**Kick-off: tracked bomb disposal robot**

Police and army disposal teams want a tracked robot that goes to a suspect object while they stay back. It carries an arm with a gripper and works by radio. We build to order, about 40 a year, and each team hangs its own accessories on it.

**Getting there**
- No wider than 550 mm with the arm pointing ahead.
- With the arm off, the carrier fits a van bay 950 mm long.
- At most 65 kg complete. The arm comes off in the field with one hand tool at most.
- 5 km/h on the flat, with 40 mm clear under the belly.
- Up and down stairs pitched at 35 degrees, with 180 mm risers.

**Working there**
- Reach of 1.25 m from the shoulder.
- Lifts 5 kg at full stretch, and must not tip itself over.
- Grips objects up to 100 mm wide, and pipes of 20 to 65 mm.
- Carries the team's disposal tool on the hand: 0.85 kg, with a round shank 22 mm in diameter and 58 mm long. It has its own cable and control box.
- The operator sees ahead, behind, what the hand is doing, and the whole scene from at least 500 mm above the ground.

**Staying alive**
- Four hours per charge at a mean draw of 140 W, with packs that change on the spot.
- IP65: it gets hosed down.
- If someone hits stop or the link drops, every drive stops and the arm stays up. The pictures must keep coming.

**Us**
We are a machining shop with mills, lathes and a flat-sheet laser. We have no casting dies, and this volume won't fill any. Our deburring trough takes parts up to 300 mm long.

---

**What the brief works out to**

I size at the limits: 65 kg of robot plus 5 kg of load.
- Stairs at 35°: 70 × 9.81 × sin 35° = 394 N along the slope.
- Arm at full stretch, with the load centred 1.37 m from the shoulder: 5 × 9.81 × 1.37 = 67 N·m. The arm's own weight adds roughly 90, so about 157 N·m.
- Energy: 4 h × 140 W = 560 Wh.

**1. A 180 mm riser is taller than the wheel centre**

The front wheel's centre stands 94 mm up, so tracks alone butt against the riser. Two tracked flippers, 261 mm between centres, swing on the front axle and lift the nose. Two sprung struts at the tail touch down when the robot rears about 19°.

**2. Flippers inside the tracks, and a T-shaped hull**

Outside the tracks they are too wide: a 310 mm hull, two 70 mm tracks and two 50 mm flipper belts make 550 mm before any gaps. Inside, they need a narrow hull to swing past. So the hull is 236 mm wide in front and 310 mm behind, where the track motors lie. The flippers fold back alongside it.

**3. Two track motors in one line**

The inside of the hull is 300 mm wide, so each motor has 150 mm. A flat torque motor on its gearhead, with a flat brake behind, adds up to 70 + 40 + 22 = 132 mm. That leaves only 18 mm for leads, so a servo with a separate coupling and brake is out if it comes to more than 150 mm.
- Need per track: 394 / 2 × 0.083 = 16 N·m. Given: 19 rated, 40 peak.
- The hub's key at peak: 4,000 N / (19 × 2.5 mm) = 84 MPa.
- Each drive slides in slots, and a jack screw tensions the track.

**4. One motor for both flippers**

A 400:1 gearmotor and a 17:34 spur pair turn one 28 mm shaft, and the front track wheels idle on it. I take the mass centre 78 mm behind the front axle. Lifting the nose then puts 687 × 412 / 746 = 379 N on the tips, 0.256 m ahead of the axle, or 97 N·m. The drive gives 80 rated, so this is a short overload. A slip hub lets go at 130 N·m and protects the gears when the robot drops onto its flippers.

**5. Worm joints, so the motors lie along the arm**

A gearmotor in line with the elbow shaft would stick out 105 mm sideways. A worm turns it by 90°, and the 36 mm motor disappears into a 60 mm tube. Worms waste power, but these joints move slowly. Spring brakes hold shoulder, elbow and wrist.

| Axis | Needs, N·m | Rated, N·m |
|---|---|---|
| Turret, on a 35° slope | 157 × sin 35° = 90 | 108 |
| Shoulder | 157 | 185 |
| Elbow | 45 load, about 89 in all | 108 |
| Wrist pitch | 18 load + 5 hand | 45 |
| Roll, load 0.1 m off axis | 5 | 9.5 |
| Pan, tilt | under 0.5 | 1 |

- At the shoulder the gear force is 157 / 0.0405 = 3.9 kN, split between two 6907 bearings.
- The turret stands on a 95 mm crossed-roller bearing. The base's roof stays 7 mm thick over a circle of 150 mm round it and thins to 4 mm over most of the rest.
- The upper tube, 60 × 2 mm in 6061, sees 157,000 / 5,114 = 31 MPa. Three times that at a screw hole is 92 MPa, against a yield of about 240 and a fatigue strength of about 95.

**6. A gripper that holds without power**

An M8 screw locks itself. Its nut rocks two parallelograms, so the jaws stay parallel up to 113 mm. The peak is about 310 N per jaw. A padded vee in each finger centres pipes.

**7. The arm's wires must not wind up or snag**

Cable loops outside the tubes would catch on door frames. The bus runs inside and crosses turret, shoulder, elbow and wrist on slip rings in hollow shafts. Outside there are two short leads from deck to turret base, which unplug, two of under 60 mm to the hand's cameras, and the disposal tool's own cable.

**8. Knowing when it will tip**

The tracks end 250 mm from the centreline. With 5 kg at full reach to the side, a robot of 51.3 kg has its mass centre about 157 / (56.3 × 9.81) = 0.28 m out; at 59 kg it is still 0.25 m, right on the edge. Even at the full 550 mm the tracks would end at 275 mm. So a strain sensor in the upper tube reads the load, and the computer stops any move that brings the mass centre within 20 mm of the edge.

**9. Stop the drives, keep the pictures**

Two relays in series feed all motors and brakes. The deck button and a link watchdog both drop them. Computer, radio and cameras hang on a separate rail. There are five cameras: nose, tail, two on the hand, and one on a mast on the turret.

**Making 40 a year**
- Hull, arm housings and turret base: milled 6061, anodised. A welded box would still need its bores cut afterwards.
- Hull, lid, turret plate and flipper frames are too long for the trough, so the mill breaks their edges by 0.4 mm. The tray (368 mm), the arm tubes (335 and 418 mm) and the flipper shaft (423 mm) don't fit either. The lathe chamfers the shaft's ends, but the tray and tubes have no edge break in the model yet and must get one.
- Flipper frames, finger links: 7075. Shafts: turned 42CrMo4. Covers: laser-cut sheet.
- Flipper belt pulleys: sintered PA12, which needs no mould. Track wheels: 160 a year, pressed from hard rubber in a simple two-part mould.
- Bought: worm sets in matched pairs, gearmotors, bearings, belts, slip rings, batteries, cameras, radio, computer.

**Putting it together**
1. Struts and track drives into the hull; then the flipper shaft. The flipper motor is lowered behind its gear and pushed forward into mesh.
2. Flippers with belts, hubs, wheels, rollers, tracks; tension them.
3. Tray with boards and docks; wiring; lid on a foam gasket with 17 screws.
4. Each worm joint on the bench, then turret, shoulder, tubes, elbow, wrist, hand.
5. Gripper, mast, covers, tool. Batteries last.

Service: two screws free the hatch, and each battery lifts out by its strap. The arm comes off with two knobs, two thumb screws, two M6 cap screws and two plugs. That takes one hex key.

**Check against the brief**
The model that follows doesn't yet have the changes I call for above and below. The turret brake, the torque caps, the driving locks and the edge breaks on tray and tubes hold up its release; the wider stance waits for the buyer.
- Width: met, 500 mm. Carrier length with flippers folded: met, 844 mm.
- Mass: budgeted at 51.3 kg. Adding up the pieces comes nearer 59 kg. Both are under 65, but the second leaves only 6 kg for the turret brake and accessories, so the limit isn't shown to be met until the robot is weighed.
- Arm off with one tool: met.
- Speed: met, 3 turns/s × 0.52 m = 1.56 m/s, or 5.6 km/h on the flat. Clearance: met, 50 mm at the struts.
- Stairs: to be tested. The tracks need 16 of their 19 N·m before belt losses, and the 750 W supply will slow a fully loaded climb. With flippers down, the nose-down limit is about 40°, only 5° more than the stairs. With flippers up and 5 kg raised it rocks forward at only 11°, so the driver must lower them first. The computer must enforce this: no driving with the arm raised unless the flippers are down, stairs only with the arm folded low, and nose first down them only with the flippers down too. How much the low arm adds to the 40° has to be worked out.
- Reach: met, 1.40 m.
- 5 kg at full stretch: the joints carry it. Ahead, the robot stands only with its flippers down; to be tested. Missed to the side: 2 kg at full reach, 5 kg within 1.1 m. Full load there takes the whole 550 mm and ballast up to the full 65 kg: 157 / (70 × 9.81) = 0.229 m, against the 0.255 m that the tip guard would allow. The shoulder stands 31 mm out from the turret's axis, which eats into that, so the arm must be weighed first. With no mass left for accessories and no width to spare, is full load ahead enough for the buyer? The tip guard is to be tested.
- Grip: met, 113 mm, and pipes of 15 to 75 mm.
- Disposal tool: met, a 22 mm bore 58 mm long in a doweled block.
- Views: met, with the mast camera about 610 mm up.
- Four hours: not shown. 580 / 140 = 4.1 h leaves under 4% for cold, ageing and the packs' cut-off. A discharge test must settle it, and if it falls short the packs must grow. Packs changed on the spot: met, with two screws.
- Accessories: met, with blanked M3 threads round the shoulder drum and on the hand, and a slotted rail on the deck.
- IP65: to be tested.
- Stop and lost link: to be tested. The relays cut every drive, the brakes hold the arm up, and the cameras keep their own supply.
- Volume: met, with no casting dies; the track wheels need one simple mould.

Trade-offs I accept, save where I call for a change:
- The short gearmotors' lengths are sums of their parts, and a supplier must confirm them.
- The worm ratings are calculated, and at its peak the shoulder's motor can push 225 N·m through a set rated at 198, and the wrist's 60 through one rated at 46. The drivers must cap them at 198 and 46, still above the 157 and 23 needed.
- The turret has no brake and relies on worm friction on a slope. Shaking can free the worm and swing the arm downhill, so this motor must get a spring brake too; the turret base needs more room for it.
- Flippers pass over the top only with the arm slewed across.

design.py (build123d, millimetres) builds the pieces and their assembly, and ends with product, the parts list, where each made piece names the folder of its shop programs. Its other words: bodies: what moves as one, the first standing still; joins: how the copies of a body hold; joints: a tree, each at 0 in the pose drawn; stops: copies that meet at the end of a range; loops: pins that close a linkage; couples: gears, screws, belts and cables; springs: their two ends; order: each copy with the way it comes from, and how far; show: about six seconds of the product at work; bends: pressed aside as the other moves; yearly: how many are made in a year; spec: the ratings, loads, sizes and flows of such a product; drives: what moves each axis; tools: tool points with their payload; harnesses: wires and cables with their ends, holds and runs, cut to length. Part 1 of 6:

FILE: design.py
"""Tracked bomb disposal robot: skid-steered carrier with flippers, five-axis arm, parallel gripper and pan-tilt camera."""
from collections import defaultdict
from contextlib import contextmanager
from math import acos, asin, atan2, cos, degrees, dist, hypot, pi, radians, sin, sqrt, tan
from types import SimpleNamespace as Sizes

from build123d import *


def polar(r, angle):
    return r * cos(radians(angle)), r * sin(radians(angle))


def ring_of(r, count, first=0):
    return [polar(r, first + 360 * k / count) for k in range(count)]


def both(*points):
    """Each point and its mirror image about the first axis."""
    return [(u, side * v) for u, v in points for side in SIDES]


def grid(u, v):
    return both((-u, v), (u, v))


# ---------------------------------------------------------------- standard sizes
SIDES = (-1, 1)  # left, right
PITCH = {2.5: 0.45, 3: 0.5, 4: 0.7, 5: 0.8, 6: 1, 8: 1.25}
CLEARANCE = {2.5: 2.9, 3: 3.4, 4: 4.5, 5: 5.5, 6: 6.6, 8: 8.4}
COUNTERBORE = {2.5: 5, 3: 6, 4: 8, 5: 10, 6: 11}
CAP_HEAD = {2.5: 4.5, 3: 5.5, 4: 7, 5: 8.5, 6: 10}  # ISO 4762
BUTTON_HEAD = {2.5: 4.7, 3: 5.7, 4: 7.6, 5: 9.5, 6: 10.5, 8: 14}  # ISO 7380
HEX_HEAD = {5: (8, 3.5), 6: (10, 4)}  # ISO 4017: across flats, height
SUNK_HEAD = 2.24  # ISO 10642, in diameters
LEAD_IN, PLAY, BOND, TIGHT, TIGHT_IN_PLASTIC, DRAW = 0.5, 0.05, 0.2, 0.01, 0.08, 0.3  # DRAW: a shaft ends so much short of what its screw clamps
EDGE_BREAK = 0.4
DOWEL_SLOT = Sizes(travel=0.5, play=0.02)
BEARING = {"608": (8, 22, 7), "6004": (20, 42, 12), "6804": (20, 32, 7), "6805": (25, 37, 7), "6806": (30, 42, 7), "6808": (40, 52, 7), "6905": (25, 42, 9),
           "6907": (35, 55, 10), "7200B": (10, 30, 9), "30202": (15, 35, 11.75), "32004": (20, 42, 15), "30-8": (8, 22, 11), "3802": (15, 24, 7)}
TAPERED, DOUBLE_ROW = ("30202", "32004"), ("30-8", "3802")
BEARING_CONE = Sizes(angle=13, rib=2)  # a tapered bearing's rollers are drawn as one with its inner ring
KEY = {"6x6x25": Sizes(w=6, h=6, l=25, sunk=3.5, hub=2.8), "8x7x40": Sizes(w=8, h=7, l=40, sunk=4, hub=3.3),  # DIN 6885
       "10x8x28": Sizes(w=10, h=8, l=28, sunk=5, hub=3.3), "10x8x32": Sizes(w=10, h=8, l=32, sunk=5, hub=3.3), "6x4x28": Sizes(w=6, h=4, l=28, sunk=2.5, hub=1.7)}
# Minor and major diameters of a side-fit involute spline; it has a gear hob's full-depth 25 degree teeth
SPLINE = Sizes(module=0.8, teeth=29, angle=25, shaft=(21.2, 24.8), hub=(21.7, 25.2), play=0.03, long=21, run_out=9, neck=21)
CIRCLIP = {22: Sizes(thick=1, groove=23, wide=1.1, eye=19), 42: Sizes(thick=1.75, groove=44.5, wide=1.85, eye=36)}  # DIN 472
SPACER_STUD, SHORT_SPACER, MIDDLE_SPACER, LONG_SPACER, PCB, BOARD_HOLE = 4, 10, 15, 25, 1.6, 3.2
O_RING = Sizes(cord=2.5, wide=3.3, deep=2)  # ISO 3601 face groove
GASKET, HAND_GASKET, LID_GASKET = Sizes(free=0.5, fitted=0.4), Sizes(free=1, fitted=0.8), Sizes(free=2.4, fitted=1.5, stop=8)

# ---------------------------------------------------------------- running gear
WHEELBASE, AXLE_Z = 490, 94
AXLE_X = WHEELBASE / 2
T10 = Sizes(pitch=10, tooth=2.5, base=5.3, tip=3.5, cord=0.9, groove=2.8, mouth=6.8, floor=4.2)  # DIN 7721
CLEAT = Sizes(every=3, high=6, base=5, tip=3)
TRACK = Sizes(y=215, wide=70, rib=7, rib_high=4)
WHEEL = Sizes(teeth=52, wide=54, rim_r=73, centre_r=36, spokes=24, spoke=5, sweep=-50, web=12, seat=207, screw_r=26, peg=6, sleeve=7)
HUB = Sizes(d=64, pilot=40, disc=3, eye=18, flange=84, flange_at=16, waist=48, screws=ring_of(37.5, 4, 180 / WHEEL.teeth))
SHAFT_D, SHAFT_END = 20, 212
FLIPPER = Sizes(y=149.5, wide=50, rib=3, rib_high=4, long=260.6, tip_teeth=22, web=8, face=153.5, hub_l=25.5, slacken=6.5, tighten=2.5,
                angle=3.5 * 360 / WHEEL.teeth, slots=[(103, 66), (130, 58), (157, 50), (183, 41), (208, 30)], slot=10.5)
SKID = Sizes(start=42, long=184, wide=42, thick=6, screws=(25, 159))
ROLLER = Sizes(x=-41, d=80, wide=26, posts=[(121, 53), (164, 26)], post_d=22, arm=FLIPPER.web)
ROLLER_WEB = Sizes(thick=4, tail=204, sill=-7, slot=12, first=54, pitch=25, tops=(19, 30, 33, 33, 13))
TWIN_WHEEL = Sizes(bearings=(5, 13), boss=30, back=6, dish=16)  # from the middle of the arm between its halves
DOWEL_BUSH = Sizes(d=10, long=6)
STRUT = Sizes(x=324, y=91, z=60, long=164, angle=14.5, swing=15, wide=24, gap=16.4, solid=(16, 56), eye=128, top=68, pin=5, roller=44, screws=(22, 46))
STRUT_WEB = Sizes(start=72, end=140, top=-5.5)
DAMPER = Sizes(d=12, body=78, collar=22, cup=24, coil=18.5, wire=2.8, coils=15, preload=14, piston=60, buffer=13)


def pitch_r(teeth):
    return teeth * T10.pitch / (2 * pi)


WHEEL_R, TIP_R = pitch_r(WHEEL.teeth) - T10.cord, pitch_r(FLIPPER.tip_teeth) - T10.cord
BELT_BACK = AXLE_Z - WHEEL_R - CLEAT.high
FLIPPER_TAPER = degrees(asin((WHEEL_R - TIP_R) / FLIPPER.long))
WEB_EDGE = WHEEL_R - T10.tooth - 0.3 - SKID.thick
ROLLER_Z = AXLE_Z - WHEEL_R + T10.tooth + ROLLER.d / 2
DAMPER_LONG = dist((0, STRUT.top), polar(STRUT.eye, STRUT.angle))
DAMPER_STROKE = DAMPER_LONG - dist((0, STRUT.top), polar(STRUT.eye, STRUT.angle + STRUT.swing))

# ---------------------------------------------------------------- hull and deck
HULL = Sizes(nose=-305, step=66, tail=298, narrow=118, wide=155, top=149.5, corner=11, chin=20,
             bottom=52, wall=5, skin=3.5, floor=3, ledge=34, post_wall=20, bed=63)
FLOOR_Z = HULL.bottom + HULL.floor
LID, CLINCH_HOLE = 4, 8.75
DECK_Z = HULL.top + LID_GASKET.fitted + LID
LID_SCREWS = both((-298, 60), (-190, 111), (-100, 111), (-8, 111), (76, 146), (130, 146), (194, 148), (291, STRUT.y)) + [(291, 0)]
AXLE_HOLE, AXLE_SCREWS = 50, ring_of(35, 4, 45)
AXLE_FLANGE, AXLE_RING = Sizes(size=(74, 74), r=12), Sizes(size=(65.5, 65.5), r=8)  # the O-ring runs outside the screws
DRIVE_FLANGE, DRIVE_RING = Sizes(size=(92, 74), r=12), Sizes(size=(75.5, 65.5), r=8)
TAKE_UP = Sizes(slacken=2, tighten=8, barrel=54, block=(-62, -50), half=19, high=18, axis=12, screws=both((-56, 13)), screw=50)  # each drive slides in slots
DRIVE_CAMERAS = [(HULL.nose, 0, 132), (HULL.tail, 45, 137)]
BULLET = Sizes(d=19, long=40, proud=8)
ANTENNA = Sizes(x=HULL.tail + GASKET.fitted, reach=18, y=157, z=135, jack_y=134, screws=[(122, 126), (122, 144)], top=447, thick=26)
DECK = Sizes(sockets=[(50, -20), (50, -62)], switch=(48, 24), caps=[(48, -97), (273, 73)], stop=(106, 122), gps=(156, 121), port=(226, 112),
             thumbs=both((23, 103)), rail=(12, -38), rail_high=5.5)
TRAY = Sizes(z=65, thick=3, rear=214, screws=[(-134, -28), (-145, 60)] + both((45, 84), (204, 108)))
BATTERY = Sizes(x=141, y=50.5, size=(132, 78, 91), r=10, play=0.5, pad=(24, 60, 6), pads=(-48, 48))
DOCK = Sizes(front=-14, rear=14, half=18, high=14, nose=(8, 24), nose_at=7, nose_high=8, screws=both((-8, 13)))  # from a battery's front face
HATCH = Sizes(size=(150, 197), r=18, thick=5, gap=0.5, rim=7, frame=8, bar=20, screws=[(-42, 0), (42, 0)])
HATCH_GASKET = Sizes(free=3, fitted=2, wide=7)
STOP_BUTTON = Sizes(d=22, deep=16, head=24, high=21, guard=29, guard_high=18, floor=1)
DUMP = Sizes(at=(-54, 96), size=(56, 48, 8), screws=[(-20, 0), (20, 0)])  # the braking resistor, on the hull's left wall
MAIN_BOARD = Sizes(at=(-10, 0), size=(90, 160), holes=grid(40, 75) + [(-40, 0), (40, 0)], fuse=(36, 31), peg=2.4)
JOINT_BOARD = Sizes(d=78, eye=20, holes=ring_of(34, 3, 90), in_hull=(-108, -63), in_turret=(96, 42))
HAND_BOARD = Sizes(at=(46, 2), size=(46, 46), holes=[(-19, -19), (19, 19), (-19, 19), (19, -19)])
MAIN_PLUGS = {"J1": (36, 50), "J2": (36, -50), "J3": (12, 20), "J4": (-33, 20), "J5": (-19, -34), "J6": (-28, -34), "J7": (22, -72), "J8": (29, 72),
              "J9": (-41, -14), "J10": (4, -8), "J11": (-10, -34), "J12": (-22, -46), "J13": (-38, -48)}
JOINT_PLUGS = {"J1": (-17.5, -1), "J2": (-29.5, -1), "J3": (24, 0), "J4": (28.2, 16), "J5": (-22, 16.5), "J6": (-17.5, 7), "J7": (-29.5, 7),
               "J8": (-17.5, -8.5), "J9": (-29.5, -8.5), "J10": (0, -33)}
HAND_PLUGS = {"J1": (-15, -7), "J2": (18, -7), "J3": (18, 7), "J4": (3, -18), "J5": (-5, 18), "J6": (-15, 7)}
CONTROLLER = Sizes(at=(-100, 40), size=(76, 120, 25), holes=grid(30, 55), turn=0)
COMPUTER = Sizes(at=(139, -108), size=(26, 110, 64), holes=grid(8, 50), turn=90)
RADIO = Sizes(**{**vars(COMPUTER), "at": (139, 108)})

# ---------------------------------------------------------------- drives
# A gearmotor's stack is the lengths of its gearhead (d across), its motor (stator across), and its brake and sensor. Those of tracks, flippers and arm
# are short units: a frameless torque motor sits on the gearhead's sun shaft, with a flat spring brake behind it, and no coupling or adapter between.
TRACK_MOTOR = Sizes(d=60, stator=70, stack=(70, 40, 22), pilot=42, shaft=14, reach=22, key=5, m=5, screws=AXLE_SCREWS, square=True)
FLIPPER_MOTOR = Sizes(d=58, stator=56, stack=(80, 27, 18), pilot=32, shaft=16, reach=35, key=5, m=5, screws=ring_of(25, 4, 45), square=False)
SHOULDER_MOTOR = Sizes(d=42, stator=42, stack=(56, 26, 18), pilot=25, shaft=12, reach=21, key=4, m=3, screws=ring_of(17, 4, 0), square=False)
ARM_MOTOR = Sizes(d=36, stator=34, stack=(50, 37, 18), pilot=19, shaft=8, reach=20, key=3, m=3, screws=ring_of(13.5, 3, 30), square=False)
TURRET_MOTOR = Sizes(**{**vars(ARM_MOTOR), "stack": (50, 31, 4)})
ROLL_MOTOR = Sizes(d=22, stator=20, stack=(42, 32, 10), pilot=10, shaft=6, reach=20, key=2, m=2.5, screws=ring_of(8.5, 3), square=False)
GRIP_MOTOR = Sizes(**{**vars(ROLL_MOTOR), "stack": (38, 28, 10), "reach": 14})
FLIPPER_GEARS = Sizes(module=2, pinion=17, wheel=34, face=16, y=-80, bore=42, shaft=28, shoulder=106, motor_y=-46, bracket=10, ring=30, feet=22)
COLLAR, PINION_STAND = Sizes(y=8, half=34, feet=27), Sizes(y=-84, half=22, feet=15)
FLIPPER_MOTOR_X = -AXLE_X + FLIPPER_GEARS.module * (FLIPPER_GEARS.pinion + FLIPPER_GEARS.wheel) / 2
SERVO = Sizes(size=(40, 24, 32), shaft=11, horn=20, horn_h=4, horn_screws=[(-5, 0), (5, 0)], screws=both((24, 8)))
SLIP_RING = Sizes(d=12.5, long=20, ears=both((0, 15)), ear_z=-9, stub=8, stub_l=9)
BUS_RING = Sizes(long={20: 50, 12: 40}, collar=8, stub=8, head=18, top=16, tether=0.8, leads=13)  # a joint's slip ring, by its shaft's bore; levels from the bearing plate
LOAD_SENSOR = Sizes(x=135, long=30, wide=14, high=6)
TIE_MOUNT = Sizes(wide=10, high=4)
READ_HEAD = Sizes(size=(9, 22, 10), screws=both((0, 7)), gap=1)

# Worms, measured along their axis from the middle of the mesh. Each is bought with its wheel as a matched set: the worm is case-hardened and
# ground, the wheel is throated and of aluminium bronze. Their lead angles are 5.2 to 5.7 degrees; spring brakes on the motors hold the arm.
WRIST_WORM = Sizes(name="Wrist worm", module=2, d=20, half=13, bearings=("7200B", "30202"), far=-21, near=30, mount=54, end=57, clock=0)
ARM_WORM = Sizes(name="Arm worm", module=2.5, d=27.5, half=17, bearings=("30202", "30202"), far=-26, near=30, mount=54, end=57, clock=0)
LARGE_WORM = Sizes(name="Shoulder worm", module=3, d=31, half=20, bearings=("32004", "32004"), far=-31, near=31, mount=53, end=56, clock=180)
BACKLASH, MOTOR_FLANGE, WORM_SHIM = 0.1, 7, 0.5  # backlash in modules
SOCKET = Sizes(long=47, bore=52, step=13, neck=48, plate=(60, 62), bolts=grid(24, 26), screws=ring_of(21.7, 4, 45), shear_screws=(21, 39),
               lead=21.75, lead_d=7, bush=12)
CAN = Sizes(d=56, wall=2, long=104, foot=3, screws=grid(23, 23), off=4, lead=(11, 22.5))  # off: it stands so far above the worm

# Worm joints, measured along their axis from the worm's plane toward the output.
HEAVY_SHAFT = dict(d=35, bore=20, land=40, seal=55, hub=49, nut=48, pitch=1.5, key="10x8x28", bearing="6907", flange=68, m=6, bolts=ring_of(26, 6),
                   dowel=8, dowels=[polar(26, 30), polar(26, 150)], tether=35)
LIGHT_SHAFT = dict(d=20, bore=12, land=22, seal=32, hub=28, nut=28, pitch=1, key="6x4x28", bearing="6804", flange=44, m=5, bolts=ring_of(16, 4, 45),
                   dowel=6, dowels=ring_of(16, 2), tether=26)
TURRET = Sizes(name="Turret", worm=ARM_WORM, motor=TURRET_MOTOR, case="Turret gearmotor", side=-1, teeth=29, face=20, half=15, inner=15, shoulder=37, out=49, pilot=(28, 3),
               **{**HEAVY_SHAFT, "land": 52, "seal": 62, "flange": 82, "bolts": [polar(34, a) for a in (150, 198, 246, 294, 335, 15)], "dowels": ring_of(34, 2, 175)})
SHOULDER = Sizes(name="Shoulder", worm=LARGE_WORM, motor=SHOULDER_MOTOR, case="Shoulder gearmotor", side=1, teeth=27, face=24, half=19, inner=29, shoulder=43, out=50,
                 back=-85.5, room=94, **{**HEAVY_SHAFT, "key": "10x8x32"})
ELBOW = Sizes(name="Elbow", worm=ARM_WORM, motor=ARM_MOTOR, case="Arm gearmotor", side=1, teeth=29, face=20, half=15, inner=25, shoulder=25, out=32,
              back=-43, room=84, **HEAVY_SHAFT)
WRIST = Sizes(name="Wrist", worm=WRIST_WORM, motor=ARM_MOTOR, case="Arm gearmotor", side=-1, teeth=23, face=16, half=16, inner=23, shoulder=23, out=31,
              back=-40, room=70, **LIGHT_SHAFT)
SEAM, SHAFT_FLANGE, LOCKNUT, SEAL, LIP, RING, COVER = 1, 6, 6, 7, 2, 7, 3
CROSSED_ROLLER = Sizes(d=95, split=64, wide=15, head=4.4, screws=ring_of(41.5, 8, 22.5), inner_screws=ring_of(22.5, 8, 22.5))  # CRBD 03515 B

# ---------------------------------------------------------------- arm
TURRET_X, TURRET_ANGLE, TURRET_PLATE = -183, 24, 3
BASE = Sizes(front=-100, rear=155, half=108, high=85, wall=3.5, gland_wall=4, drive_wall=12, roof=7, skin=4, front_cut=(52, 60), rear_cut=(65, 55), drop=50, apron=216,
             knobs=both((139, 96)), knob_seat=45, bolts=both((-86, 94)), bolt_seat=38, side_screws=[(x, z) for x in (-22, 22) for z in (19, 67)],
             glands=[(22, 20), (-14, 20)], spare=(58, 20), plate_screws=both((-73, 101), (-93, 80), (124, 101), (148, 82)), eaves=66)
CROWN_D = 150  # the roof keeps its full thickness so far round the turret's bearing
TENON = Sizes(wide=24, high=3, long=31, play=0.02, groove=46, r=5.5)  # on the worm block, in a groove that runs up the base's wall
BASE_Z = DECK_Z + TURRET_PLATE
SHOULDER_AT = (-31, 47, 330)
DRUM = Sizes(r=53, foot=80, toe=-51, heel=78, lump=-76, lump_half=26, cover=6,
             screws=[polar(50, a) for a in (185, 230, 270, 310, 345)] + [(-45, 73), (10, 73), (70, 70)], ring_levels=(-74, 34), ring_angles=range(190, 350, 30))
UPPER_ARM, UPPER_ANGLE, FOREARM, FOREARM_ANGLE, HAND_ANGLE = 455, 54, 538, 136.5, 171.5  # angles from the rear
TUBE_D, TUBE_WALL = 60, 2
ARM_HUB = Sizes(r=48, room=84, floor=12, neck=50, collar=59, collar_d=63, tube=32, spigot=35, screw=77, shoulder=64, elbow=80, screws=ring_of(45, 4, 45))
ELBOW_DRUM = Sizes(r=48, moat=88, corners=[(54, 19, 3), (54, 80, 3), (30, 80, 10), (-43, 70, 6)], hollow_d=24, hollows=[(-17, 56), (10, 61)],
                   screws=[polar(45, a) for a in (0, 180, 240, 300)] + [(30, 74), (-35, 64)])
WRIST_DRUM = Sizes(r=43, moat=72, corners=[(-35, -50, 5), (2, -63, 10), (54, -63, 3), (54, -1.5, 3)], hollow_d=14, hollows=[(-14, -44), (2, -45), (19, -48)],
                   screws=[polar(39, a) for a in (60, 120, 185)] + [(-29, -44), (6, -57), (36, -57), (41, -1)])

# ---------------------------------------------------------------- hand: x forward from the wrist, y up, z to the right
HAND = Sizes(rear=-40, front=198, top=37, heel=-37, belly=-46, step=60, near=-34, far=30, floor=-31, boss=-22, wall=176, nose=16, cover=-27, land=7,
             screws=[(x, y) for x in (8, 42, 76, 110, 144) for y in (33.5, -33.5 if x < 60 else -43)] + both((-22, 28)) + [(-23.5, 0), (181, 30), (181, -4.5), (181, -39)],
             nose_screws=[(30, -27), (30, 23), (-39, -27), (-39, 23)], top_screws=[(x, -28) for x in (51, 91, 161, 183)],
             top_gland=14, side_gland=(88, -2), camera_screws=[(135, -4), (165, -4)])
HAND_SIDE = HAND.far + HAND_GASKET.fitted + COVER
NOSE_DOWELS = Sizes(d=6, long=12, proud=5, at=[(y, (HAND.near + HAND.far) / 2) for y, _ in HAND.nose_screws[::2]])  # between the nose's screws
ROLL = Sizes(module=1, pinion=17, wheel=40, face=8, at=188, tail=126, end=234, wall=6, bore=23, lock=225, post=103, motor_angle=222, pinch=129)
ROLL_BUSH = Sizes(bore=10, d=12, long=6, at=(179, HAND.front))
ROLL_MOTOR_AT = polar(ROLL.module * (ROLL.pinion + ROLL.wheel) / 2, ROLL.motor_angle)
GRIP = Sizes(rear=216, collar=237, grooves=(218, 231), d=44, bore=16, slot=264, front=313, gap=14, cheek=4, pivot=(288, 25), spread=16, link=54, link_w=10.5, angle=8,
             tail=14.5, tail_angle=-103, knob=9, pin=5, finger=61, pad=2, face=7, opening=113, screws=both((275, 8)), thrust=245, screw_end=308, thread_end=255)
VEE = Sizes(at=36, half=12, deep=4, pad=11.5, heel=11)  # cradles a pipe of 15 to 75 across the fingers
LINK_SHUT = degrees(asin((GRIP.face - GRIP.pivot[1]) / GRIP.link))
LINK_OPEN = degrees(asin((GRIP.face + GRIP.opening / 2 - GRIP.pivot[1]) / GRIP.link))
RAIL = Sizes(start=45, long=150, high=15, wide=21.2, neck=15.6, screws=(20, 120))  # MIL-STD-1913
SIGHT = Sizes(long=146, nose=167, low=-11, block=11, top=21, half=18, plate=24, knob=87, locks=(68, 106), screws=[(8, 0), (22, 0)],
              notch=(62, 119), waist=21, side_screws=[(16, 16), (143, 16)], notch_screws=[(73, 16), (103, 16)])
TOP_CAMERA = Sizes(start=-6, long=80, hood=29, high=24, hood_high=29, half=15, axis=12)
SIDE_CASE = Sizes(wide=44, high=63, long=91, thick_wall=3, at=(126, -13))
MAST_CASE = Sizes(wide=68, high=58, long=90, thick_wall=15, boss=(35, 65), boss_high=8)
CASE_WALL, CASE_CAP, WINDOW = 3, 4, 36
ZOOM = Sizes(size=(32, 41, 58), posts=16, screws=both((0, 15)))
TOOL = Sizes(y=20, z=56, rear=-68, front=-10, top=76, spigot=22, deep=20, pin_y=-9,
             lug=20, seat=36, foot=11, screws=[(-61, 1), (-61, 39), (-34.5, -10), (-34.5, 39)], dowel=8, dowels=[(-48, -2), (-48, 36)])

# ---------------------------------------------------------------- camera mast
MAST = Sizes(x=23, face=SHOULDER_AT[1] + SHOULDER.back - GASKET.fitted - DRUM.cover,
             knee=382, lean=52, d=20, wall=2, bend=40, slant=92, upright=44, foot=118, foot_thick=26, screws=both((0, 12)), lead=18)
PAN = Sizes(z=425, r=39, room=32, tail=86, half=24, high=45, floor=3, boss=17, top=8, teeth=36, face=5, angle=-5,
            screws=[(-35.5, 0), (0, 35.5), (0, -35.5), (80, 17), (80, -17)])
HEAD = Sizes(disc=11, r=26, axis=48, near=-36, far=28, servo=54, screws=both((20, 22), (50, 22)), lock=15)
TILT = Sizes(centres=77.5, teeth=14, pitch=5, cord=0.57, belt=6, half=20, wall=6, seat=11, thick=17, bore=9, cover=1.5, foot=26)  # HTD 5M belt, 225 long
TILT_BOSS, TILT_TAKE_UP = Sizes(d=30, high=5), 0.75
PAN_SEAL, TILT_SEAL = (40, 47, 4), (15, 21, 3)
TILT_R = TILT.teeth * TILT.pitch / (2 * pi) - TILT.cord
TILT_POST = (0, TILT.centres - 18)
TILT_COVER_SCREWS = [(side * x, TILT.centres + y) for x, y in ((15.5, 18), (17, -18)) for side in SIDES] + [(0, -19), (0, TILT.centres + 18), TILT_POST]


# ================================================================ features
ADD, CUT, KEEP = Mode.ADD, Mode.SUBTRACT, Mode.INTERSECT
DOWN = (Align.CENTER, Align.CENTER, Align.MAX)
WAYS = {"+X": (1, 0, 0), "-X": (-1, 0, 0), "+Y": (0, 1, 0), "-Y": (0, -1, 0), "+Z": (0, 0, 1), "-Z": (0, 0, -1)}
CENTRE = [(0, 0)]


def outline(*corners):
    """A polygon; a third number rounds that corner."""
    with BuildSketch() as s:
        Polygon(*[c[:2] for c in corners], align=None)
        for x, y, r in (c for c in corners if len(c) == 3):
            fillet(s.vertices().sort_by_distance((x, y, 0))[0], r)
    return s.sketch


def symmetric(*corners):
    """An outline from its half above the x axis."""
    return outline(*corners, *[(c[0], -c[1], *c[2:]) for c in corners[::-1]])


def oblong(x0, x1, y0, y1, r=0):
    return outline(*[(x, y, r) if r else (x, y) for x, y in ((x0, y0), (x1, y0), (x1, y1), (x0, y1))])


def centred(size, r=0):
    return oblong(-size[0] / 2, size[0] / 2, -size[1] / 2, size[1] / 2, r)


def discs(d, points=CENTRE):
    with BuildSketch() as s:
        with Locations(*points):
            Circle(d / 2)
    return s.sketch


def hexagon(flats):
    return outline(*ring_of(flats / 2 / cos(pi / 6), 6))


def slot(a, b, width):
    with BuildSketch() as s:
        with Locations(((a[0] + b[0]) / 2, (a[1] + b[1]) / 2)):
            SlotCenterToCenter(dist(a, b), width, rotation=degrees(atan2(b[1] - a[1], b[0] - a[0])))
    return s.sketch


def drum(r, corners):
    """A circle about the origin that runs out along its tangents to corners, given anticlockwise."""
    touch = [polar(r, degrees(atan2(c[1], c[0]) + way * acos(r / hypot(*c[:2])))) for c, way in ((corners[0], -1), (corners[-1], 1))]
    with BuildSketch() as s:
        with BuildLine():
            Polyline(touch[0], *[c[:2] for c in corners], touch[1])
            TangentArc(touch[1], touch[0], tangent=(-touch[1][1], touch[1][0]))
        make_face()
        for x, y, radius in (c for c in corners if len(c) == 3):
            fillet(s.vertices().sort_by_distance((x, y, 0))[0], radius)
    return s.sketch


def gear(module, teeth, gap_at=90, thinner=BACKLASH / 2, angle=20, diameters=None):
    """Involute teeth, with a gap at the angle gap_at."""
    r = module * teeth / 2
    base, (root, tip) = r * cos(radians(angle)), [d / 2 for d in diameters] if diameters else (r - 1.25 * module, r + module)
    foot = max(base, root)

    def half(radius):
        roll = acos(base / radius)
        return degrees((pi / 2 - thinner) / teeth + tan(radians(angle)) - radians(angle) - tan(roll) + roll)

    with BuildSketch() as s:
        with BuildLine():
            for k in range(teeth):
                mid = gap_at + (k + 0.5) * 360 / teeth
                for way in SIDES:
                    ThreePointArc(*[polar(q, mid + way * half(q)) for q in (foot, r, tip)])
                    if foot > root:
                        Line(polar(root, mid + way * half(foot)), polar(foot, mid + way * half(foot)))
                RadiusArc(polar(tip, mid + half(tip)), polar(tip, mid - half(tip)), tip)
                Line(polar(root, mid + half(foot)), polar(root, mid + 360 / teeth - half(foot)))
        make_face()
    return s.sketch


def spline(diameters, thinner):
    return gear(SPLINE.module, SPLINE.teeth, 0, thinner, SPLINE.angle, diameters)


def t10_pulley(teeth):
    r = pitch_r(teeth) - T10.cord
    with BuildSketch() as s:
        Circle(r)
        with PolarLocations(r, teeth):
            add(symmetric((0, T10.mouth / 2), (-T10.groove, T10.floor / 2)), mode=CUT)
    return s.sketch


def wrap(r0, r1, centres):
    """What a taut band round two circles encloses."""
    angle = degrees(acos((r0 - r1) / centres))
    (x0, y0), (x1, y1) = polar(r0, angle), polar(r1, angle)
    with BuildSketch() as s:
        with BuildLine():
            ThreePointArc((x0, y0), (-r0, 0), (x0, -y0))
            Line((x0, -y0), (centres + x1, -y1))
            ThreePointArc((centres + x1, -y1), (centres + r1, 0), (centres + x1, y1))
            Line((centres + x1, y1), (x0, y0))
        make_face()
    return s.sketch


def pad(sketch, a, b, plane=Plane.XY, mode=ADD):
    """Extrudes a sketch between two levels above a plane."""
    extrude(plane.offset(min(a, b)) * sketch, abs(b - a), dir=plane.z_dir, mode=mode)


def pocket(sketch, a, b, plane=Plane.XY):
    pad(sketch, a, b, plane, CUT)


def turned(*corners, plane=Plane.XY, mode=ADD):
    """Revolves corners (diameter, level) about the plane's normal; a third number chamfers that corner."""
    points, plain = [], [Vector(c[0] / 2, c[1]) for c in corners]
    for k, c in enumerate(corners):
        beside = (plain[k - 1], plain[(k + 1) % len(plain)])
        points += [plain[k] + (p - plain[k]).normalized() * c[2] for p in beside] if len(c) == 3 else [plain[k]]
    revolve(plane.location * (Plane.XZ * outline(*[(p.X, p.Y) for p in points])), Axis(plane.origin, plane.z_dir), mode=mode)


def spots(points, level, way="+Z"):
    """Places on a face that looks that way; points are the other two coordinates, in the order x, y, z."""
    axis = "XYZ".index(way[1])
    return [Location(Plane((*p[:axis], level, *p[axis:]), x_dir=WAYS["+X" if axis else "+Y"], z_dir=WAYS[way])) for p in points]


def on(place, points):
    return [place * Pos(x, y, 0) for x, y in points]


def shifted(points, by):
    return [(x + by[0], y + by[1]) for x, y in points]


def up(z):
    return Pos(0, 0, z)


def drilled(places, d, depth):
    with Locations(*places):
        Cylinder(d / 2, depth, align=DOWN, mode=CUT)


def seat(places, d, depth, lead=LEAD_IN):
    """A bore with a lead-in."""
    drilled(places, d, depth)
    with Locations(*places):
        Cone(d / 2, d / 2 + lead, lead, align=DOWN, mode=CUT)


def tapped(places, m, depth):
    """A blind thread, with its core hole two pitches deeper."""
    drilled(places, m, depth)
    drilled(places, round(m - PITCH[m] + 0.001, 2 if m < 3 else 1), depth + 2 * PITCH[m])


def reamed(places, d, depth):
    """A blind dowel hole, drilled deeper than its reamer goes."""
    seat(places, d, depth)
    drilled(places, d - 0.2, depth + LEAD_IN)


def sunk(places, m, depth):
    seat(places, CLEARANCE[m], depth, (SUNK_HEAD * m - CLEARANCE[m]) / 2)


def counterbored(places, m, head, depth):
    drilled(places, CLEARANCE[m], depth)
    drilled(places, COUNTERBORE[m], head)


def housed(size):
    """The bore that a bearing's outer ring is pressed into."""
    return BEARING[size][1] - TIGHT


def sliding(size):
    """The G6 bore that a bearing's outer ring slides into."""
    return BEARING[size][1] + 0.02


def journal_for(size):
    """The seat that a bearing's inner ring is pressed onto."""
    return BEARING[size][0] + TIGHT


def sliding_journal(size):
    """The g6 seat that slides into a bearing's inner ring."""
    return BEARING[size][0] - 0.01


def housed_in_plastic(size):
    return BEARING[size][1] - TIGHT_IN_PLASTIC


def slotted(places, d, travel, depth):
    """A hole that is drawn out both ways along each place's x."""
    for place in places:
        pocket(slot((-travel, 0), (travel, 0), d), -depth, 0, Plane(place))


def hole_and_slot(places, d, depth, hole=drilled):
    """Takes a pair of dowels. The second stands in a slot that points at the first, so that their distance may stray and both still bear torque."""
    first, second = places
    hole([first], d, depth)
    toward = Plane(second.position, x_dir=first.position - second.position, z_dir=Plane(second).z_dir)
    slotted([Location(toward)], d + DOWEL_SLOT.play, DOWEL_SLOT.travel, depth)


def break_edges(builder):
    """Chamfers the edges of the lowest and the highest face."""
    faces = builder.faces().sort_by(Axis.Z)
    chamfer(faces[0].edges() + faces[-1].edges(), EDGE_BREAK)


def o_ring_groove(ring, place):
    outer, inner = [centred([size + way * O_RING.wide for size in ring.size], ring.r + way * O_RING.wide / 2) for way in (1, -1)]
    pocket(outer - inner, -O_RING.deep, 0, Plane(place))


def circlip_room(bore, flank):
    """A groove's diameter and levels, below the flank that a bearing stops at."""
    clip = CIRCLIP[bore]
    return clip.groove, flank - clip.thick, flank - clip.thick + clip.wide


def circlip_groove(bore, flank, plane=Plane.XY):
    d, *levels = circlip_room(bore, flank)
    pocket(discs(d), *levels, plane)


def make_gasket(sketch, *openings, thick=GASKET.free):
    with BuildPart() as p:
        pad(sketch, 0, thick)
        for opening in openings:
            pocket(opening, 0, thick)
    return p.part


def keyseat(key, d, z):
    """The key's pocket in a shaft along z, on its +x side."""
    run = (key.l - key.w) / 2
    pocket(slot((0, z + run), (0, z - run), key.w), d / 2 - key.sunk, d / 2, Plane.YZ)


def keyway(width, to, z0, z1):
    pocket(oblong(0, to, -width / 2, width / 2), z0, z1)


def key_slot(motor, mouth, end, r):
    """The open slot in a hollow shaft end that a gearmotor's key drives."""
    pocket(slot((0, mouth), (0, end), motor.key), 0, r, Plane.YZ)


# ================================================================ hull
def hull_plan():
    return symmetric((HULL.tail, HULL.wide, 8), (HULL.step, HULL.wide, 4), (HULL.step, HULL.narrow, HULL.corner), (HULL.nose, HULL.narrow, 10))


def hull_room():
    """The inside of the hull, with a boss for each screw of the lid that does not stand in the thick part of the side walls."""
    r, rear, front, post = HULL.corner, HULL.wide - HULL.wall, HULL.narrow - HULL.wall, HULL.wide - HULL.post_wall
    middle, seam, boss = HULL.narrow - HULL.skin, LID_SCREWS[2][0], 14
    bosses = [p for p in LID_SCREWS if not HULL.step < p[0] < 140]
    with BuildSketch() as s:
        add(symmetric((HULL.tail - HULL.wall, rear, r), (153, rear, r), (137, post, r), (HULL.step + HULL.wall, post, r),
                      (HULL.step + HULL.wall, middle, 8), (seam, middle), (seam, front), (HULL.nose + HULL.skin, front, r)))
        add(discs(boss, bosses), mode=CUT)
        fillet([v for v in s.vertices() if any(abs(dist((v.X, v.Y), p) - boss / 2) < 0.01 and abs(v.Y - p[1]) > 0.01 for p in bosses)], r)
    return s.sketch


FLIPPER_HEAD_PLACE = Pos(-AXLE_X - 27.5, FLIPPER_GEARS.ring, FLOOR_Z + HULL.ledge)
BED_SCREWS = [(FLIPPER_MOTOR_X + side * feet, y - FLIPPER_GEARS.bracket / 2)
              for y, feet in ((FLIPPER_GEARS.motor_y, FLIPPER_GEARS.feet), (COLLAR.y, COLLAR.feet), (PINION_STAND.y, PINION_STAND.feet)) for side in SIDES]
SLOTS_PLACE = Pos((TAKE_UP.tighten - TAKE_UP.slacken) / 2, 0)
BATTERY_PLACES = [Pos(x, y, FLOOR_Z) for x, y in both((BATTERY.x, BATTERY.y))]
DOCK_PLACE = Pos(-BATTERY.size[0] / 2, 0, TRAY.z + TRAY.thick - FLOOR_Z)
DUMP_PLACE, DUMP_SCREWS = spots([DUMP.at], HULL.skin - HULL.narrow, "+Y")[0], spots(shifted(DUMP.screws, DUMP.at), -HULL.narrow, "-Y")


def make_hull():
    with BuildPart() as p:
        pad(hull_plan(), HULL.bottom, HULL.top)
        break_edges(p)
        pocket(hull_room(), FLOOR_Z, HULL.top)
        pocket(discs(30, both((101.5, HULL.wide - HULL.wall - 15))), TRAY.z, HULL.top)
        pad(chin_ledge(), FLOOR_Z, FLOOR_Z + HULL.chin)
        pad(centred(READ_HEAD.size, 2), -HULL.ledge, 0, Plane(FLIPPER_HEAD_PLACE))
        pad(motor_bed(), FLOOR_Z, HULL.bed)
        pocket(Pos(FLIPPER_MOTOR_X, -24) * centred((48, 36), HULL.corner), FLOOR_Z, HULL.bed)
        tapped([FLIPPER_HEAD_PLACE * Pos(x, y, 0) for x, y in READ_HEAD.screws], 3, 7)
        pocket(outline((HULL.nose, HULL.bottom + HULL.chin), (HULL.nose, HULL.bottom), (HULL.nose + HULL.chin, HULL.bottom)), -HULL.wide, HULL.wide, Plane.XZ)
        pad(discs(12, TRAY.screws), FLOOR_Z, TRAY.z)
        tapped(spots(TRAY.screws, TRAY.z), 5, 8)
        pad(discs(LID_GASKET.stop, LID_SCREWS), HULL.top, DECK_Z - LID)
        tapped(spots(LID_SCREWS, DECK_Z - LID), 4, 9.5)
        sunk(spots(BED_SCREWS, HULL.bottom, "-Z"), 6, HULL.bed - HULL.bottom)
        sunk(DUMP_SCREWS, 4, HULL.skin)
        for side, way in zip(SIDES, ("-Y", "+Y")):
            front, rear = [spots([(x, AXLE_Z)], side * half, way)[0] for x, half in ((-AXLE_X, HULL.narrow), (AXLE_X, HULL.wide))]
            seat([front], AXLE_HOLE, HULL.wall)
            drilled(on(front, AXLE_SCREWS), 5, HULL.wall)
            drilled(on(rear, TAKE_UP.screws), 5, 3 * HULL.wall)
            o_ring_groove(AXLE_RING, front)
            slots, travel = rear * SLOTS_PLACE, (TAKE_UP.tighten + TAKE_UP.slacken) / 2
            slotted([slots], AXLE_HOLE + PLAY, travel, HULL.wall)
            slotted(on(slots, AXLE_SCREWS), CLEARANCE[5], travel, HULL.wall)
            o_ring_groove(DRIVE_RING, slots)
            posts = spots([(ROLLER.x + u, ROLLER_Z + v) for u, v in ROLLER.posts], side * HULL.wide, way)
            hole_and_slot(posts, DOWEL_BUSH.d, DOWEL_BUSH.long / 2)
            tapped(posts, 6, 14.5)
            tapped(spots([(side * STRUT.y, STRUT.z + v) for v in STRUT.screws], HULL.tail, "+X"), 5, 9.5)
            drilled(spots([(side * ANTENNA.jack_y, ANTENNA.z)], HULL.tail, "+X"), 9, HULL.wall)
            drilled(spots([(side * y, z) for y, z in ANTENNA.screws], HULL.tail, "+X"), 4, HULL.wall)
        for (x, y, z), way in zip(DRIVE_CAMERAS, ("-X", "+X")):
            drilled(spots([(y, z)], x, way), BULLET.d, HULL.wall)
    return p.part


def chin_ledge():
    """The step in the floor behind the sloping chin; it carries the flippers' read head."""
    inside, r = HULL.narrow - HULL.wall, HULL.corner
    with BuildSketch() as s:
        add(oblong(HULL.nose + HULL.skin, -AXLE_X, -inside, inside))
        add(outline((0, inside), (-286, inside, r), (-286, 64, r), (-268, 44, 4), (-268, 16, 4), (-286, -4, r), (-286, -inside, r), (0, -inside)), mode=CUT)
    return s.sketch


def motor_bed():
    """The thick part of the floor that carries the flippers' gearmotor"""
    wall, skin, r = HULL.wall - HULL.narrow, HULL.skin - HULL.narrow, HULL.corner
    return outline((-140, skin - 1), (-140, skin), (-161, skin, r), (-161, 12, 4), (-230, 12, 4), (-220, wall, r), (-240, wall), (-240, skin - 1))


def hatch_outline(more=0):
    return centred([size + 2 * more for size in HATCH.size], HATCH.r + more)


def battery_windows():
    with BuildSketch() as s:
        with Locations(*both((0, BATTERY.y))):
            add(centred([size + 2 * BATTERY.play for size in BATTERY.size], BATTERY.r + BATTERY.play))
    return s.sketch


def make_battery_hatch():
    """Lies flush in the deck behind the arm, and presses both batteries onto their docks"""
    with BuildPart() as p:
        pad(hatch_outline(), 0, HATCH.thick)
        sunk(spots(HATCH.screws, HATCH.thick), 6, HATCH.thick)
    return p.part


def make_hatch_frame():
    """Is bonded under the lid; it guides the batteries, and its middle bar stops the hatch on its gasket"""
    bar = LID - HATCH.thick
    with BuildPart() as p:
        pad(hatch_outline(HATCH.rim), -HATCH.frame, 0)
        pocket(hatch_outline(HATCH.gap), bar - HATCH_GASKET.fitted, 0)
        pad(slot(*HATCH.screws, HATCH.bar), -HATCH.frame, bar)
        pocket(battery_windows(), -HATCH.frame, 0)
        drilled(spots(HATCH.screws, 0), 6, HATCH.frame)
    return p.part


def make_hatch_gasket():
    return make_gasket(hatch_outline(), hatch_outline(-HATCH_GASKET.wide), thick=HATCH_GASKET.free)


def make_battery_pad():
    return make_gasket(centred(BATTERY.pad, 5), thick=BATTERY.pad[2])


def make_antenna_gasket():
    half = ANTENNA.thick / 2
    return make_gasket(oblong(10, 41, -half, half, 1), discs(9, [(ANTENNA.y - ANTENNA.jack_y, 0)]),
                       discs(CLEARANCE[4], [(ANTENNA.y - y, z - ANTENNA.z) for y, z in ANTENNA.screws]))


CLINCH_NUTS = [(TURRET_X + x, y) for x, y in BASE.knobs + BASE.bolts] + DECK.thumbs


def make_lid():
    with BuildPart() as p:
        pad(hull_plan(), 0, LID)
        pocket(Pos(BATTERY.x, 0) * hatch_outline(HATCH.gap), 0, LID)
        break_edges(p)
        sunk(spots(LID_SCREWS, LID), 4, LID)
        drilled(spots(CLINCH_NUTS, LID), CLINCH_HOLE, LID)
        drilled(spots(DECK.caps + [DECK.gps], LID), 12, LID)  # M12 x 1.5
        drilled(spots(DECK.sockets, LID), 16, LID)  # M16 x 1.5
        drilled(spots([DECK.switch, DECK.port], LID), 20, LID)  # M20 x 1.5
        drilled(spots([DECK.stop], LID), STOP_BUTTON.d, LID)  # M22 x 1.5
    return p.part


def make_lid_gasket():
    """Soft closed-cell EPDM sponge (ASTM D1056 2A2, 3/32 inch), which the lid squeezes right out to its corners"""
    return make_gasket(hull_plan(), hull_room(), discs(LID_GASKET.stop + 0.4, LID_SCREWS), thick=LID_GASKET.free)


HULL_BOARD_PLACE = Pos(*JOINT_BOARD.in_hull) * Rot(0, 0, 180)


def unit_place(unit):
    return Pos(*unit.at) * Rot(0, 0, unit.turn)


def make_tray():
    """Carries boards, units and docks; the batteries stand in its two windows"""
    top = up(TRAY.thick)
    with BuildPart() as p:
        pad(symmetric((TRAY.rear, 122, 6), (82, 122, 6), (82, 102, 6), (-154, 102, 6)), 0, TRAY.thick)
        pocket(Pos(BATTERY.x, 0) * battery_windows(), 0, TRAY.thick)
        pocket(Pos(*MAIN_BOARD.at) * centred((64, 170), 8), 0, TRAY.thick)
        pocket(discs(52, [JOINT_BOARD.in_hull]), 0, TRAY.thick)
        pocket(unit_place(CONTROLLER) * centred((56, 90), 8), 0, TRAY.thick)
        drilled(on(top, TRAY.screws), CLEARANCE[5], TRAY.thick)
        drilled(on(top, shifted(MAIN_BOARD.holes, MAIN_BOARD.at)) + on(top * HULL_BOARD_PLACE, JOINT_BOARD.holes), 3, TRAY.thick)
        for unit in (CONTROLLER, COMPUTER, RADIO):
            drilled(on(top * unit_place(unit), unit.holes), 3, TRAY.thick)
        for battery in BATTERY_PLACES:
            drilled(on(up(-TRAY.z) * battery * DOCK_PLACE, DOCK.screws), 3, TRAY.thick)
    return p.part


# ================================================================ running gear: z runs outward from the hull's side
SEAT_Z, END_Z = WHEEL.seat - HULL.wide, SHAFT_END - HULL.wide
HUB_WAIST = (HUB.flange_at + 7, SEAT_Z - 15)
WHEEL_SCREWS, WHEEL_PEGS = ring_of(WHEEL.screw_r, 5), ring_of(WHEEL.screw_r, 5, 36)
AXLE_BEARINGS, REAR_HUB_Z, DRIVE_KEY_Z, DRIVE_MOUTH = (1, 20), 29, 43, -2
AXLE_SPACER, AXLE_FLOAT = (AXLE_BEARINGS[0] + BEARING["6905"][2], AXLE_BEARINGS[1]), 0.2


def make_axle_housing():
    """One bore takes the bearings and the gearmotor's pilot; the lip between the outer rings is shorter than the spacer between the inner ones."""
    d, inner, outer, spigot = housed("6905"), AXLE_SPACER[0], AXLE_SPACER[1] - AXLE_FLOAT, DRAW - HULL.wall
    with BuildPart() as p:
        turned((d, spigot, 0.3), (AXLE_HOLE - PLAY, spigot, LEAD_IN), (AXLE_HOLE - PLAY, 0), (TAKE_UP.barrel, 0), (TAKE_UP.barrel, 38, 1),
               (d, 38, LEAD_IN), (d, outer), (39, outer), (39, inner), (d, inner))
        pad(centred(DRIVE_FLANGE.size, DRIVE_FLANGE.r) - discs(AXLE_HOLE - 4), 0, 6)
        drilled(spots(AXLE_SCREWS, 6), CLEARANCE[5], 6)
    return p.part


def make_axle_spacer():
    """Carries the end screw's pull from one inner ring to the other, past the balls"""
    (start, end), bore = AXLE_SPACER, BEARING["6905"][0] + 2 * PLAY
    return make_round((bore, start, 0.3), (30, start), (30, end), (bore, end, 0.3))


def make_tension_block():
    """Its jack screw pushes the axle housing back until each run of the track pulls 240 N; both wheels together then give 5.6 of the 8 in the slots"""
    t = TAKE_UP
    with BuildPart() as p:
        pad(oblong(*t.block, -t.half, t.half, 2), 0, t.high)
        drilled(spots(t.screws, t.high), CLEARANCE[5], t.high)
        drilled(spots([(0, t.axis)], t.block[0], "-X"), 6, t.block[1] - t.block[0])
    return p.part


def motor_keyway(motor, z0, z1):
    keyway(motor.key, (motor.shaft + motor.key) / 2, z0, z1)


DRIVE_SOCKET = TRACK_MOTOR.reach - HULL.wall + 1


def make_drive_shaft():
    journal, end = BEARING["6905"][0], END_Z - DRAW
    with BuildPart() as p:
        turned((0, DRIVE_SOCKET + 3), (TRACK_MOTOR.shaft, DRIVE_SOCKET + 3), (TRACK_MOTOR.shaft, DRIVE_MOUTH, LEAD_IN), (29, DRIVE_MOUTH, LEAD_IN), (29, AXLE_BEARINGS[0]),
               (journal, AXLE_BEARINGS[0]), (journal, REAR_HUB_Z - DRAW, LEAD_IN), (SHAFT_D, REAR_HUB_Z - DRAW), (SHAFT_D, end, LEAD_IN), (0, end))
        tapped(spots(CENTRE, end), 8, 16)
        motor_keyway(TRACK_MOTOR, DRIVE_MOUTH, DRIVE_SOCKET)
        keyseat(KEY["6x6x25"], SHAFT_D, DRIVE_KEY_Z)
    return p.part


def make_rear_hub():
    key = KEY["6x6x25"]
    with BuildPart() as p:
        turned((SHAFT_D, REAR_HUB_Z, LEAD_IN), (30, REAR_HUB_Z, 1), (30, 39), (HUB.d, 39, LEAD_IN), (HUB.d, SEAT_Z, LEAD_IN), (HUB.pilot, SEAT_Z),
               (HUB.pilot, SEAT_Z + WHEEL.web, LEAD_IN), (32, SEAT_Z + WHEEL.web, LEAD_IN), (32, END_Z), (SHAFT_D, END_Z))
        drilled(spots(WHEEL_SCREWS, SEAT_Z), 4, SEAT_Z - 39)
        keyway(key.w, SHAFT_D / 2 + key.hub, REAR_HUB_Z, END_Z)
    return p.part


def make_front_hub():
    """Idles on the flipper shaft, and joins the front wheel to the flipper's root pulley."""
    (_, large, large_w), (_, small, small_w) = BEARING["6004"], BEARING["6804"]
    large, small = large - TIGHT, small - TIGHT
    with BuildPart() as p:
        turned((large, 0, LEAD_IN), (HUB.d, 0, LEAD_IN), (HUB.d, HUB.flange_at), (HUB.flange, HUB.flange_at), (HUB.flange, HUB_WAIST[0], LEAD_IN),
               *[(HUB.waist, z) for z in HUB_WAIST], (HUB.d, HUB_WAIST[1]), (HUB.d, SEAT_Z, LEAD_IN), (HUB.pilot, SEAT_Z), (HUB.pilot, SEAT_Z + WHEEL.web, LEAD_IN),
               (small, SEAT_Z + WHEEL.web, LEAD_IN), (small, END_Z - small_w), (29, END_Z - small_w), (29, END_Z - small_w - 4),
               (38, END_Z - small_w - 4), (38, large_w), (large, large_w))
        tapped(spots(WHEEL_SCREWS, SEAT_Z), 4, 11.5)
        drilled(spots(HUB.screws, HUB.flange_at + 7), 4, 7)
    return p.part

def make_wheel():
    mid = TRACK.y - WHEEL.seat
    z0, z1 = mid - WHEEL.wide / 2, mid + WHEEL.wide / 2
    stations = [(WHEEL.centre_r - 2, 0, 1.0), ((WHEEL.centre_r + WHEEL.rim_r) / 2, 0.42, 1.5), (WHEEL.rim_r + 2, 1, 2.2)]
    with BuildPart() as p:
        with BuildSketch(Plane.XY.offset(z0)):
            add(t10_pulley(WHEEL.teeth))
            Circle(WHEEL.rim_r, mode=CUT)
            Circle(WHEEL.centre_r)
            with BuildLine(mode=Mode.PRIVATE) as spoke:
                flanks = [ThreePointArc(*[polar(r, share * WHEEL.sweep + way * degrees(slant * WHEEL.spoke / 2 / r)) for r, share, slant in stations]) for way in SIDES]
                for end in (0, 1):
                    Line(flanks[0] @ end, flanks[1] @ end)
            with PolarLocations(0, WHEEL.spokes):
                add(Face(spoke.wire()))
        extrude(amount=WHEEL.wide)
        for rim, centre in ((z0, -10), (z1, WHEEL.web)):
            turned((0, rim), (2 * WHEEL.rim_r + 2, rim), (2 * WHEEL.centre_r - 4, centre), (0, centre), mode=CUT)
        pocket(discs(HUB.d + BOND), z0, 0)
        pocket(discs(HUB.pilot + BOND), 0, WHEEL.web)
        drilled(spots(WHEEL_SCREWS, WHEEL.web), WHEEL.sleeve - 0.2, WHEEL.web)
        pad(discs(WHEEL.peg, WHEEL_PEGS), WHEEL.web, WHEEL.web + HUB.disc)
    return p.part


def make_hub_disc():
    with BuildPart() as p:
        pad(discs(HUB.d), 0, HUB.disc)
        drilled(spots(CENTRE, HUB.disc), HUB.eye, HUB.disc)
        drilled(spots(WHEEL_SCREWS, HUB.disc), CLEARANCE[4], HUB.disc)
        drilled(spots(WHEEL_PEGS, HUB.disc), WHEEL.peg + BOND, HUB.disc)
    return p.part


def make_belt(belt, small_teeth, centres):
    """An endless T10 belt with welded cleats, and a guide rib at each edge."""
    r0, r1 = pitch_r(WHEEL.teeth), pitch_r(small_teeth)
    angle = acos((r0 - r1) / centres)
    arc, run = r0 * (pi - angle), centres * sin(angle)
    count = round(2 * (arc + run + r1 * angle) / T10.pitch)

    def place(k):
        s = min(k, count - k) * T10.pitch
        along = min(max(s - arc, 0), run)
        turn = pi - min(s, arc) / r0 - max(s - arc - run, 0) / r1
        x, y = polar(r0 + (r1 - r0) * along / run - T10.cord, degrees(turn))
        side = 1 if 2 * k <= count else -1
        return Location((x + centres * along / run, side * y, 0), side * degrees(turn))

    def loop(offset):
        return wrap(r0 - T10.cord + offset, r1 - T10.cord + offset, centres)

    with BuildPart() as p:
        with BuildSketch():
            add(loop(BELT_BACK))
            add(loop(0), mode=CUT)
            with Locations(*[place(k) for k in range(count)]):
                add(symmetric((0.5, T10.base / 2 + 0.18), (-T10.tooth, T10.tip / 2)))
            with Locations(*[place(k) for k in range(0, count, CLEAT.every)]):
                add(symmetric((BELT_BACK + CLEAT.high, CLEAT.tip / 2), (BELT_BACK - 0.5, CLEAT.base / 2)))
        extrude(amount=belt.wide / 2, both=True)
        for side in SIDES:
            pad(loop(1) - loop(-belt.rib_high), side * belt.wide / 2, side * (belt.wide / 2 - belt.rib))
    return p.part


def twin_wheel_boss():
    """Two 608 bearings, with a lip between them that locates the wheel both ways."""
    (inner, outer), (_, d, wide) = TWIN_WHEEL.bearings, BEARING["608"]
    pad(discs(TWIN_WHEEL.boss), inner, outer + wide)
    seat(spots(CENTRE, inner, "-Z") + spots(CENTRE, outer + wide), housed_in_plastic("608"), wide)
    pocket(discs(d - 3), inner, outer)


def make_roller():
    """Half of a middle roller; z runs from the middle of the track."""
    w, dish = TWIN_WHEEL, TWIN_WHEEL.bearings[1] + BEARING["608"][2]
    with BuildPart() as p:
        turned((0, w.back), (ROLLER.d, w.back, 1.5), (ROLLER.d, ROLLER.wide, 1.5), (66, ROLLER.wide), (60, dish), (0, dish))
        twin_wheel_boss()
    return p.part


def make_roller_arm():
    """A cranked beam over a slotted web."""
    (x0, y0), (x1, y1) = ROLLER.posts
    face, web = ROLLER.arm / 2, ROLLER_WEB
    with BuildPart() as p:
        pad(drum(16, [(x0 - 4, y0 - 20, 20), (x1 + 6, y1 - 17, 9), (x1 + 18, y1 + 2, 9), (x0 + 2, y0 + 14, 12)]), face - ROLLER.arm, face)
        pad(outline((0, -16), (x1 - 14, -16, 40), (web.tail, -2, 4), (web.tail, 12, 4), (x1, y1 + 14), (x0, y0), (0, 0)), -web.thick / 2, web.thick / 2)
        for k, top in enumerate(web.tops):
            x = web.first + k * web.pitch
            pocket(slot((x, web.sill + web.slot / 2), (x, top - web.slot / 2), web.slot), -face, face)
        drilled(spots(CENTRE, face), 8.1, ROLLER.arm)
        hole_and_slot(spots(ROLLER.posts, face), DOWEL_BUSH.d, ROLLER.arm)
    return p.part


POST_LONG = TRACK.y - ROLLER.arm / 2 - HULL.wide


def make_roller_bracket():
    """Stands the roller's arm off the hull; dowel bushes round its screws take the shear at both ends"""
    (x0, y0), (x1, y1) = ROLLER.posts
    with BuildPart() as p:
        pad(slot(*ROLLER.posts, ROLLER.post_d), 0, POST_LONG)
        drilled(spots(ROLLER.posts, POST_LONG), CLEARANCE[6], POST_LONG)
        drilled(spots(ROLLER.posts, POST_LONG) + spots(ROLLER.posts, 0, "-Z"), DOWEL_BUSH.d, DOWEL_BUSH.long / 2)
        drilled(spots([(x0 + k * (x1 - x0), y0 + k * (y1 - y0)) for k in (1 / 3, 2 / 3)], POST_LONG), 14, POST_LONG)
    return p.part


# ================================================================ flippers
SLIP_HUB = Sizes(back=-18, front=FLIPPER_GEARS.face + 7, d=56)  # from the gear's face
SLIP_KEY_Y, SPLINE_Y = FLIPPER_GEARS.y + (SLIP_HUB.back + SLIP_HUB.front) / 2, (FLIPPER.face - SPLINE.long, FLIPPER.face - DRAW)


def make_flipper_shaft(hobbed=True):
    """Each end screw clamps bearings, spacers, frame and sleeve against a shoulder; splines drive the frames."""
    g, end, journal, tip, (start, stop) = FLIPPER_GEARS, SHAFT_END - DRAW, BEARING["6905"][0], SPLINE.shaft[1], SPLINE_Y
    neck = start - SPLINE.run_out  # the hob's run-out
    half = [(g.shaft, g.shoulder, 0.3), (journal, g.shoulder), (journal, neck - 1), (tip, neck), (SPLINE.neck, neck), (SPLINE.neck, start), (tip, start), (tip, stop, LEAD_IN),
            (SHAFT_D, stop), (SHAFT_D, end, 1), (0, end)]
    with BuildPart() as p:
        turned(*[(d, -z, *chamfered) for d, z, *chamfered in half[::-1]], *half)
        keyseat(KEY["8x7x40"], g.shaft, SLIP_KEY_Y)
        for side, way in zip(SIDES, ("-Z", "+Z")):
            if hobbed:
                pocket(discs(g.shaft) - spline(SPLINE.shaft, SPLINE.play), side * start, side * stop)
            tapped(spots(CENTRE, side * end, way), 8, 16)
    return p.part


FLIPPER_BEARING_Z, FLIPPER_HUB_Y = FLIPPER_GEARS.shoulder - HULL.narrow, FLIPPER.face - FLIPPER.hub_l
FLIPPER_FLOAT, FLIPPER_SPIGOT, FLIPPER_SEAT = 1, -19, sliding("6905")
IDLER_BEARINGS, IDLER_SHOULDER = (0, HUB.flange_at - BEARING["6808"][2]), 43


def make_flipper_bearing_housing():
    """The outer ring slides in its seat. On the left a shim each side locates it between floor and circlip; on the right it floats."""
    _, seal, wide = BEARING["6905"]
    d, floor = FLIPPER_SEAT, FLIPPER_BEARING_Z + wide + FLIPPER_FLOAT
    with BuildPart() as p:
        turned((d, FLIPPER_SPIGOT, LEAD_IN), (AXLE_HOLE - PLAY, FLIPPER_SPIGOT, LEAD_IN), (AXLE_HOLE - PLAY, 8),
               (seal, 8, LEAD_IN), (seal, 8 - SEAL), (36, 8 - SEAL), (36, floor), (d, floor))
        circlip_groove(seal, FLIPPER_BEARING_Z - FLIPPER_FLOAT)
        pad(centred(AXLE_FLANGE.size, AXLE_FLANGE.r) - discs(AXLE_HOLE - 4), 0, 8)
        sunk(spots(AXLE_SCREWS, 8), 5, 8)
    return p.part


def make_shaft_sleeve():
    """Reaches from the hull's bearing through the seal to the flipper's hub, and holds the idler's bearings on it"""
    bore, start, end = BEARING["6905"][0] + PLAY, FLIPPER_BEARING_Z + BEARING["6905"][2], FLIPPER_HUB_Y - HULL.narrow
    return make_round((bore, start, 0.3), (30, start, LEAD_IN), (30, end - 1.5), (IDLER_SHOULDER, end - 1.5), (IDLER_SHOULDER, end), (bore, end))
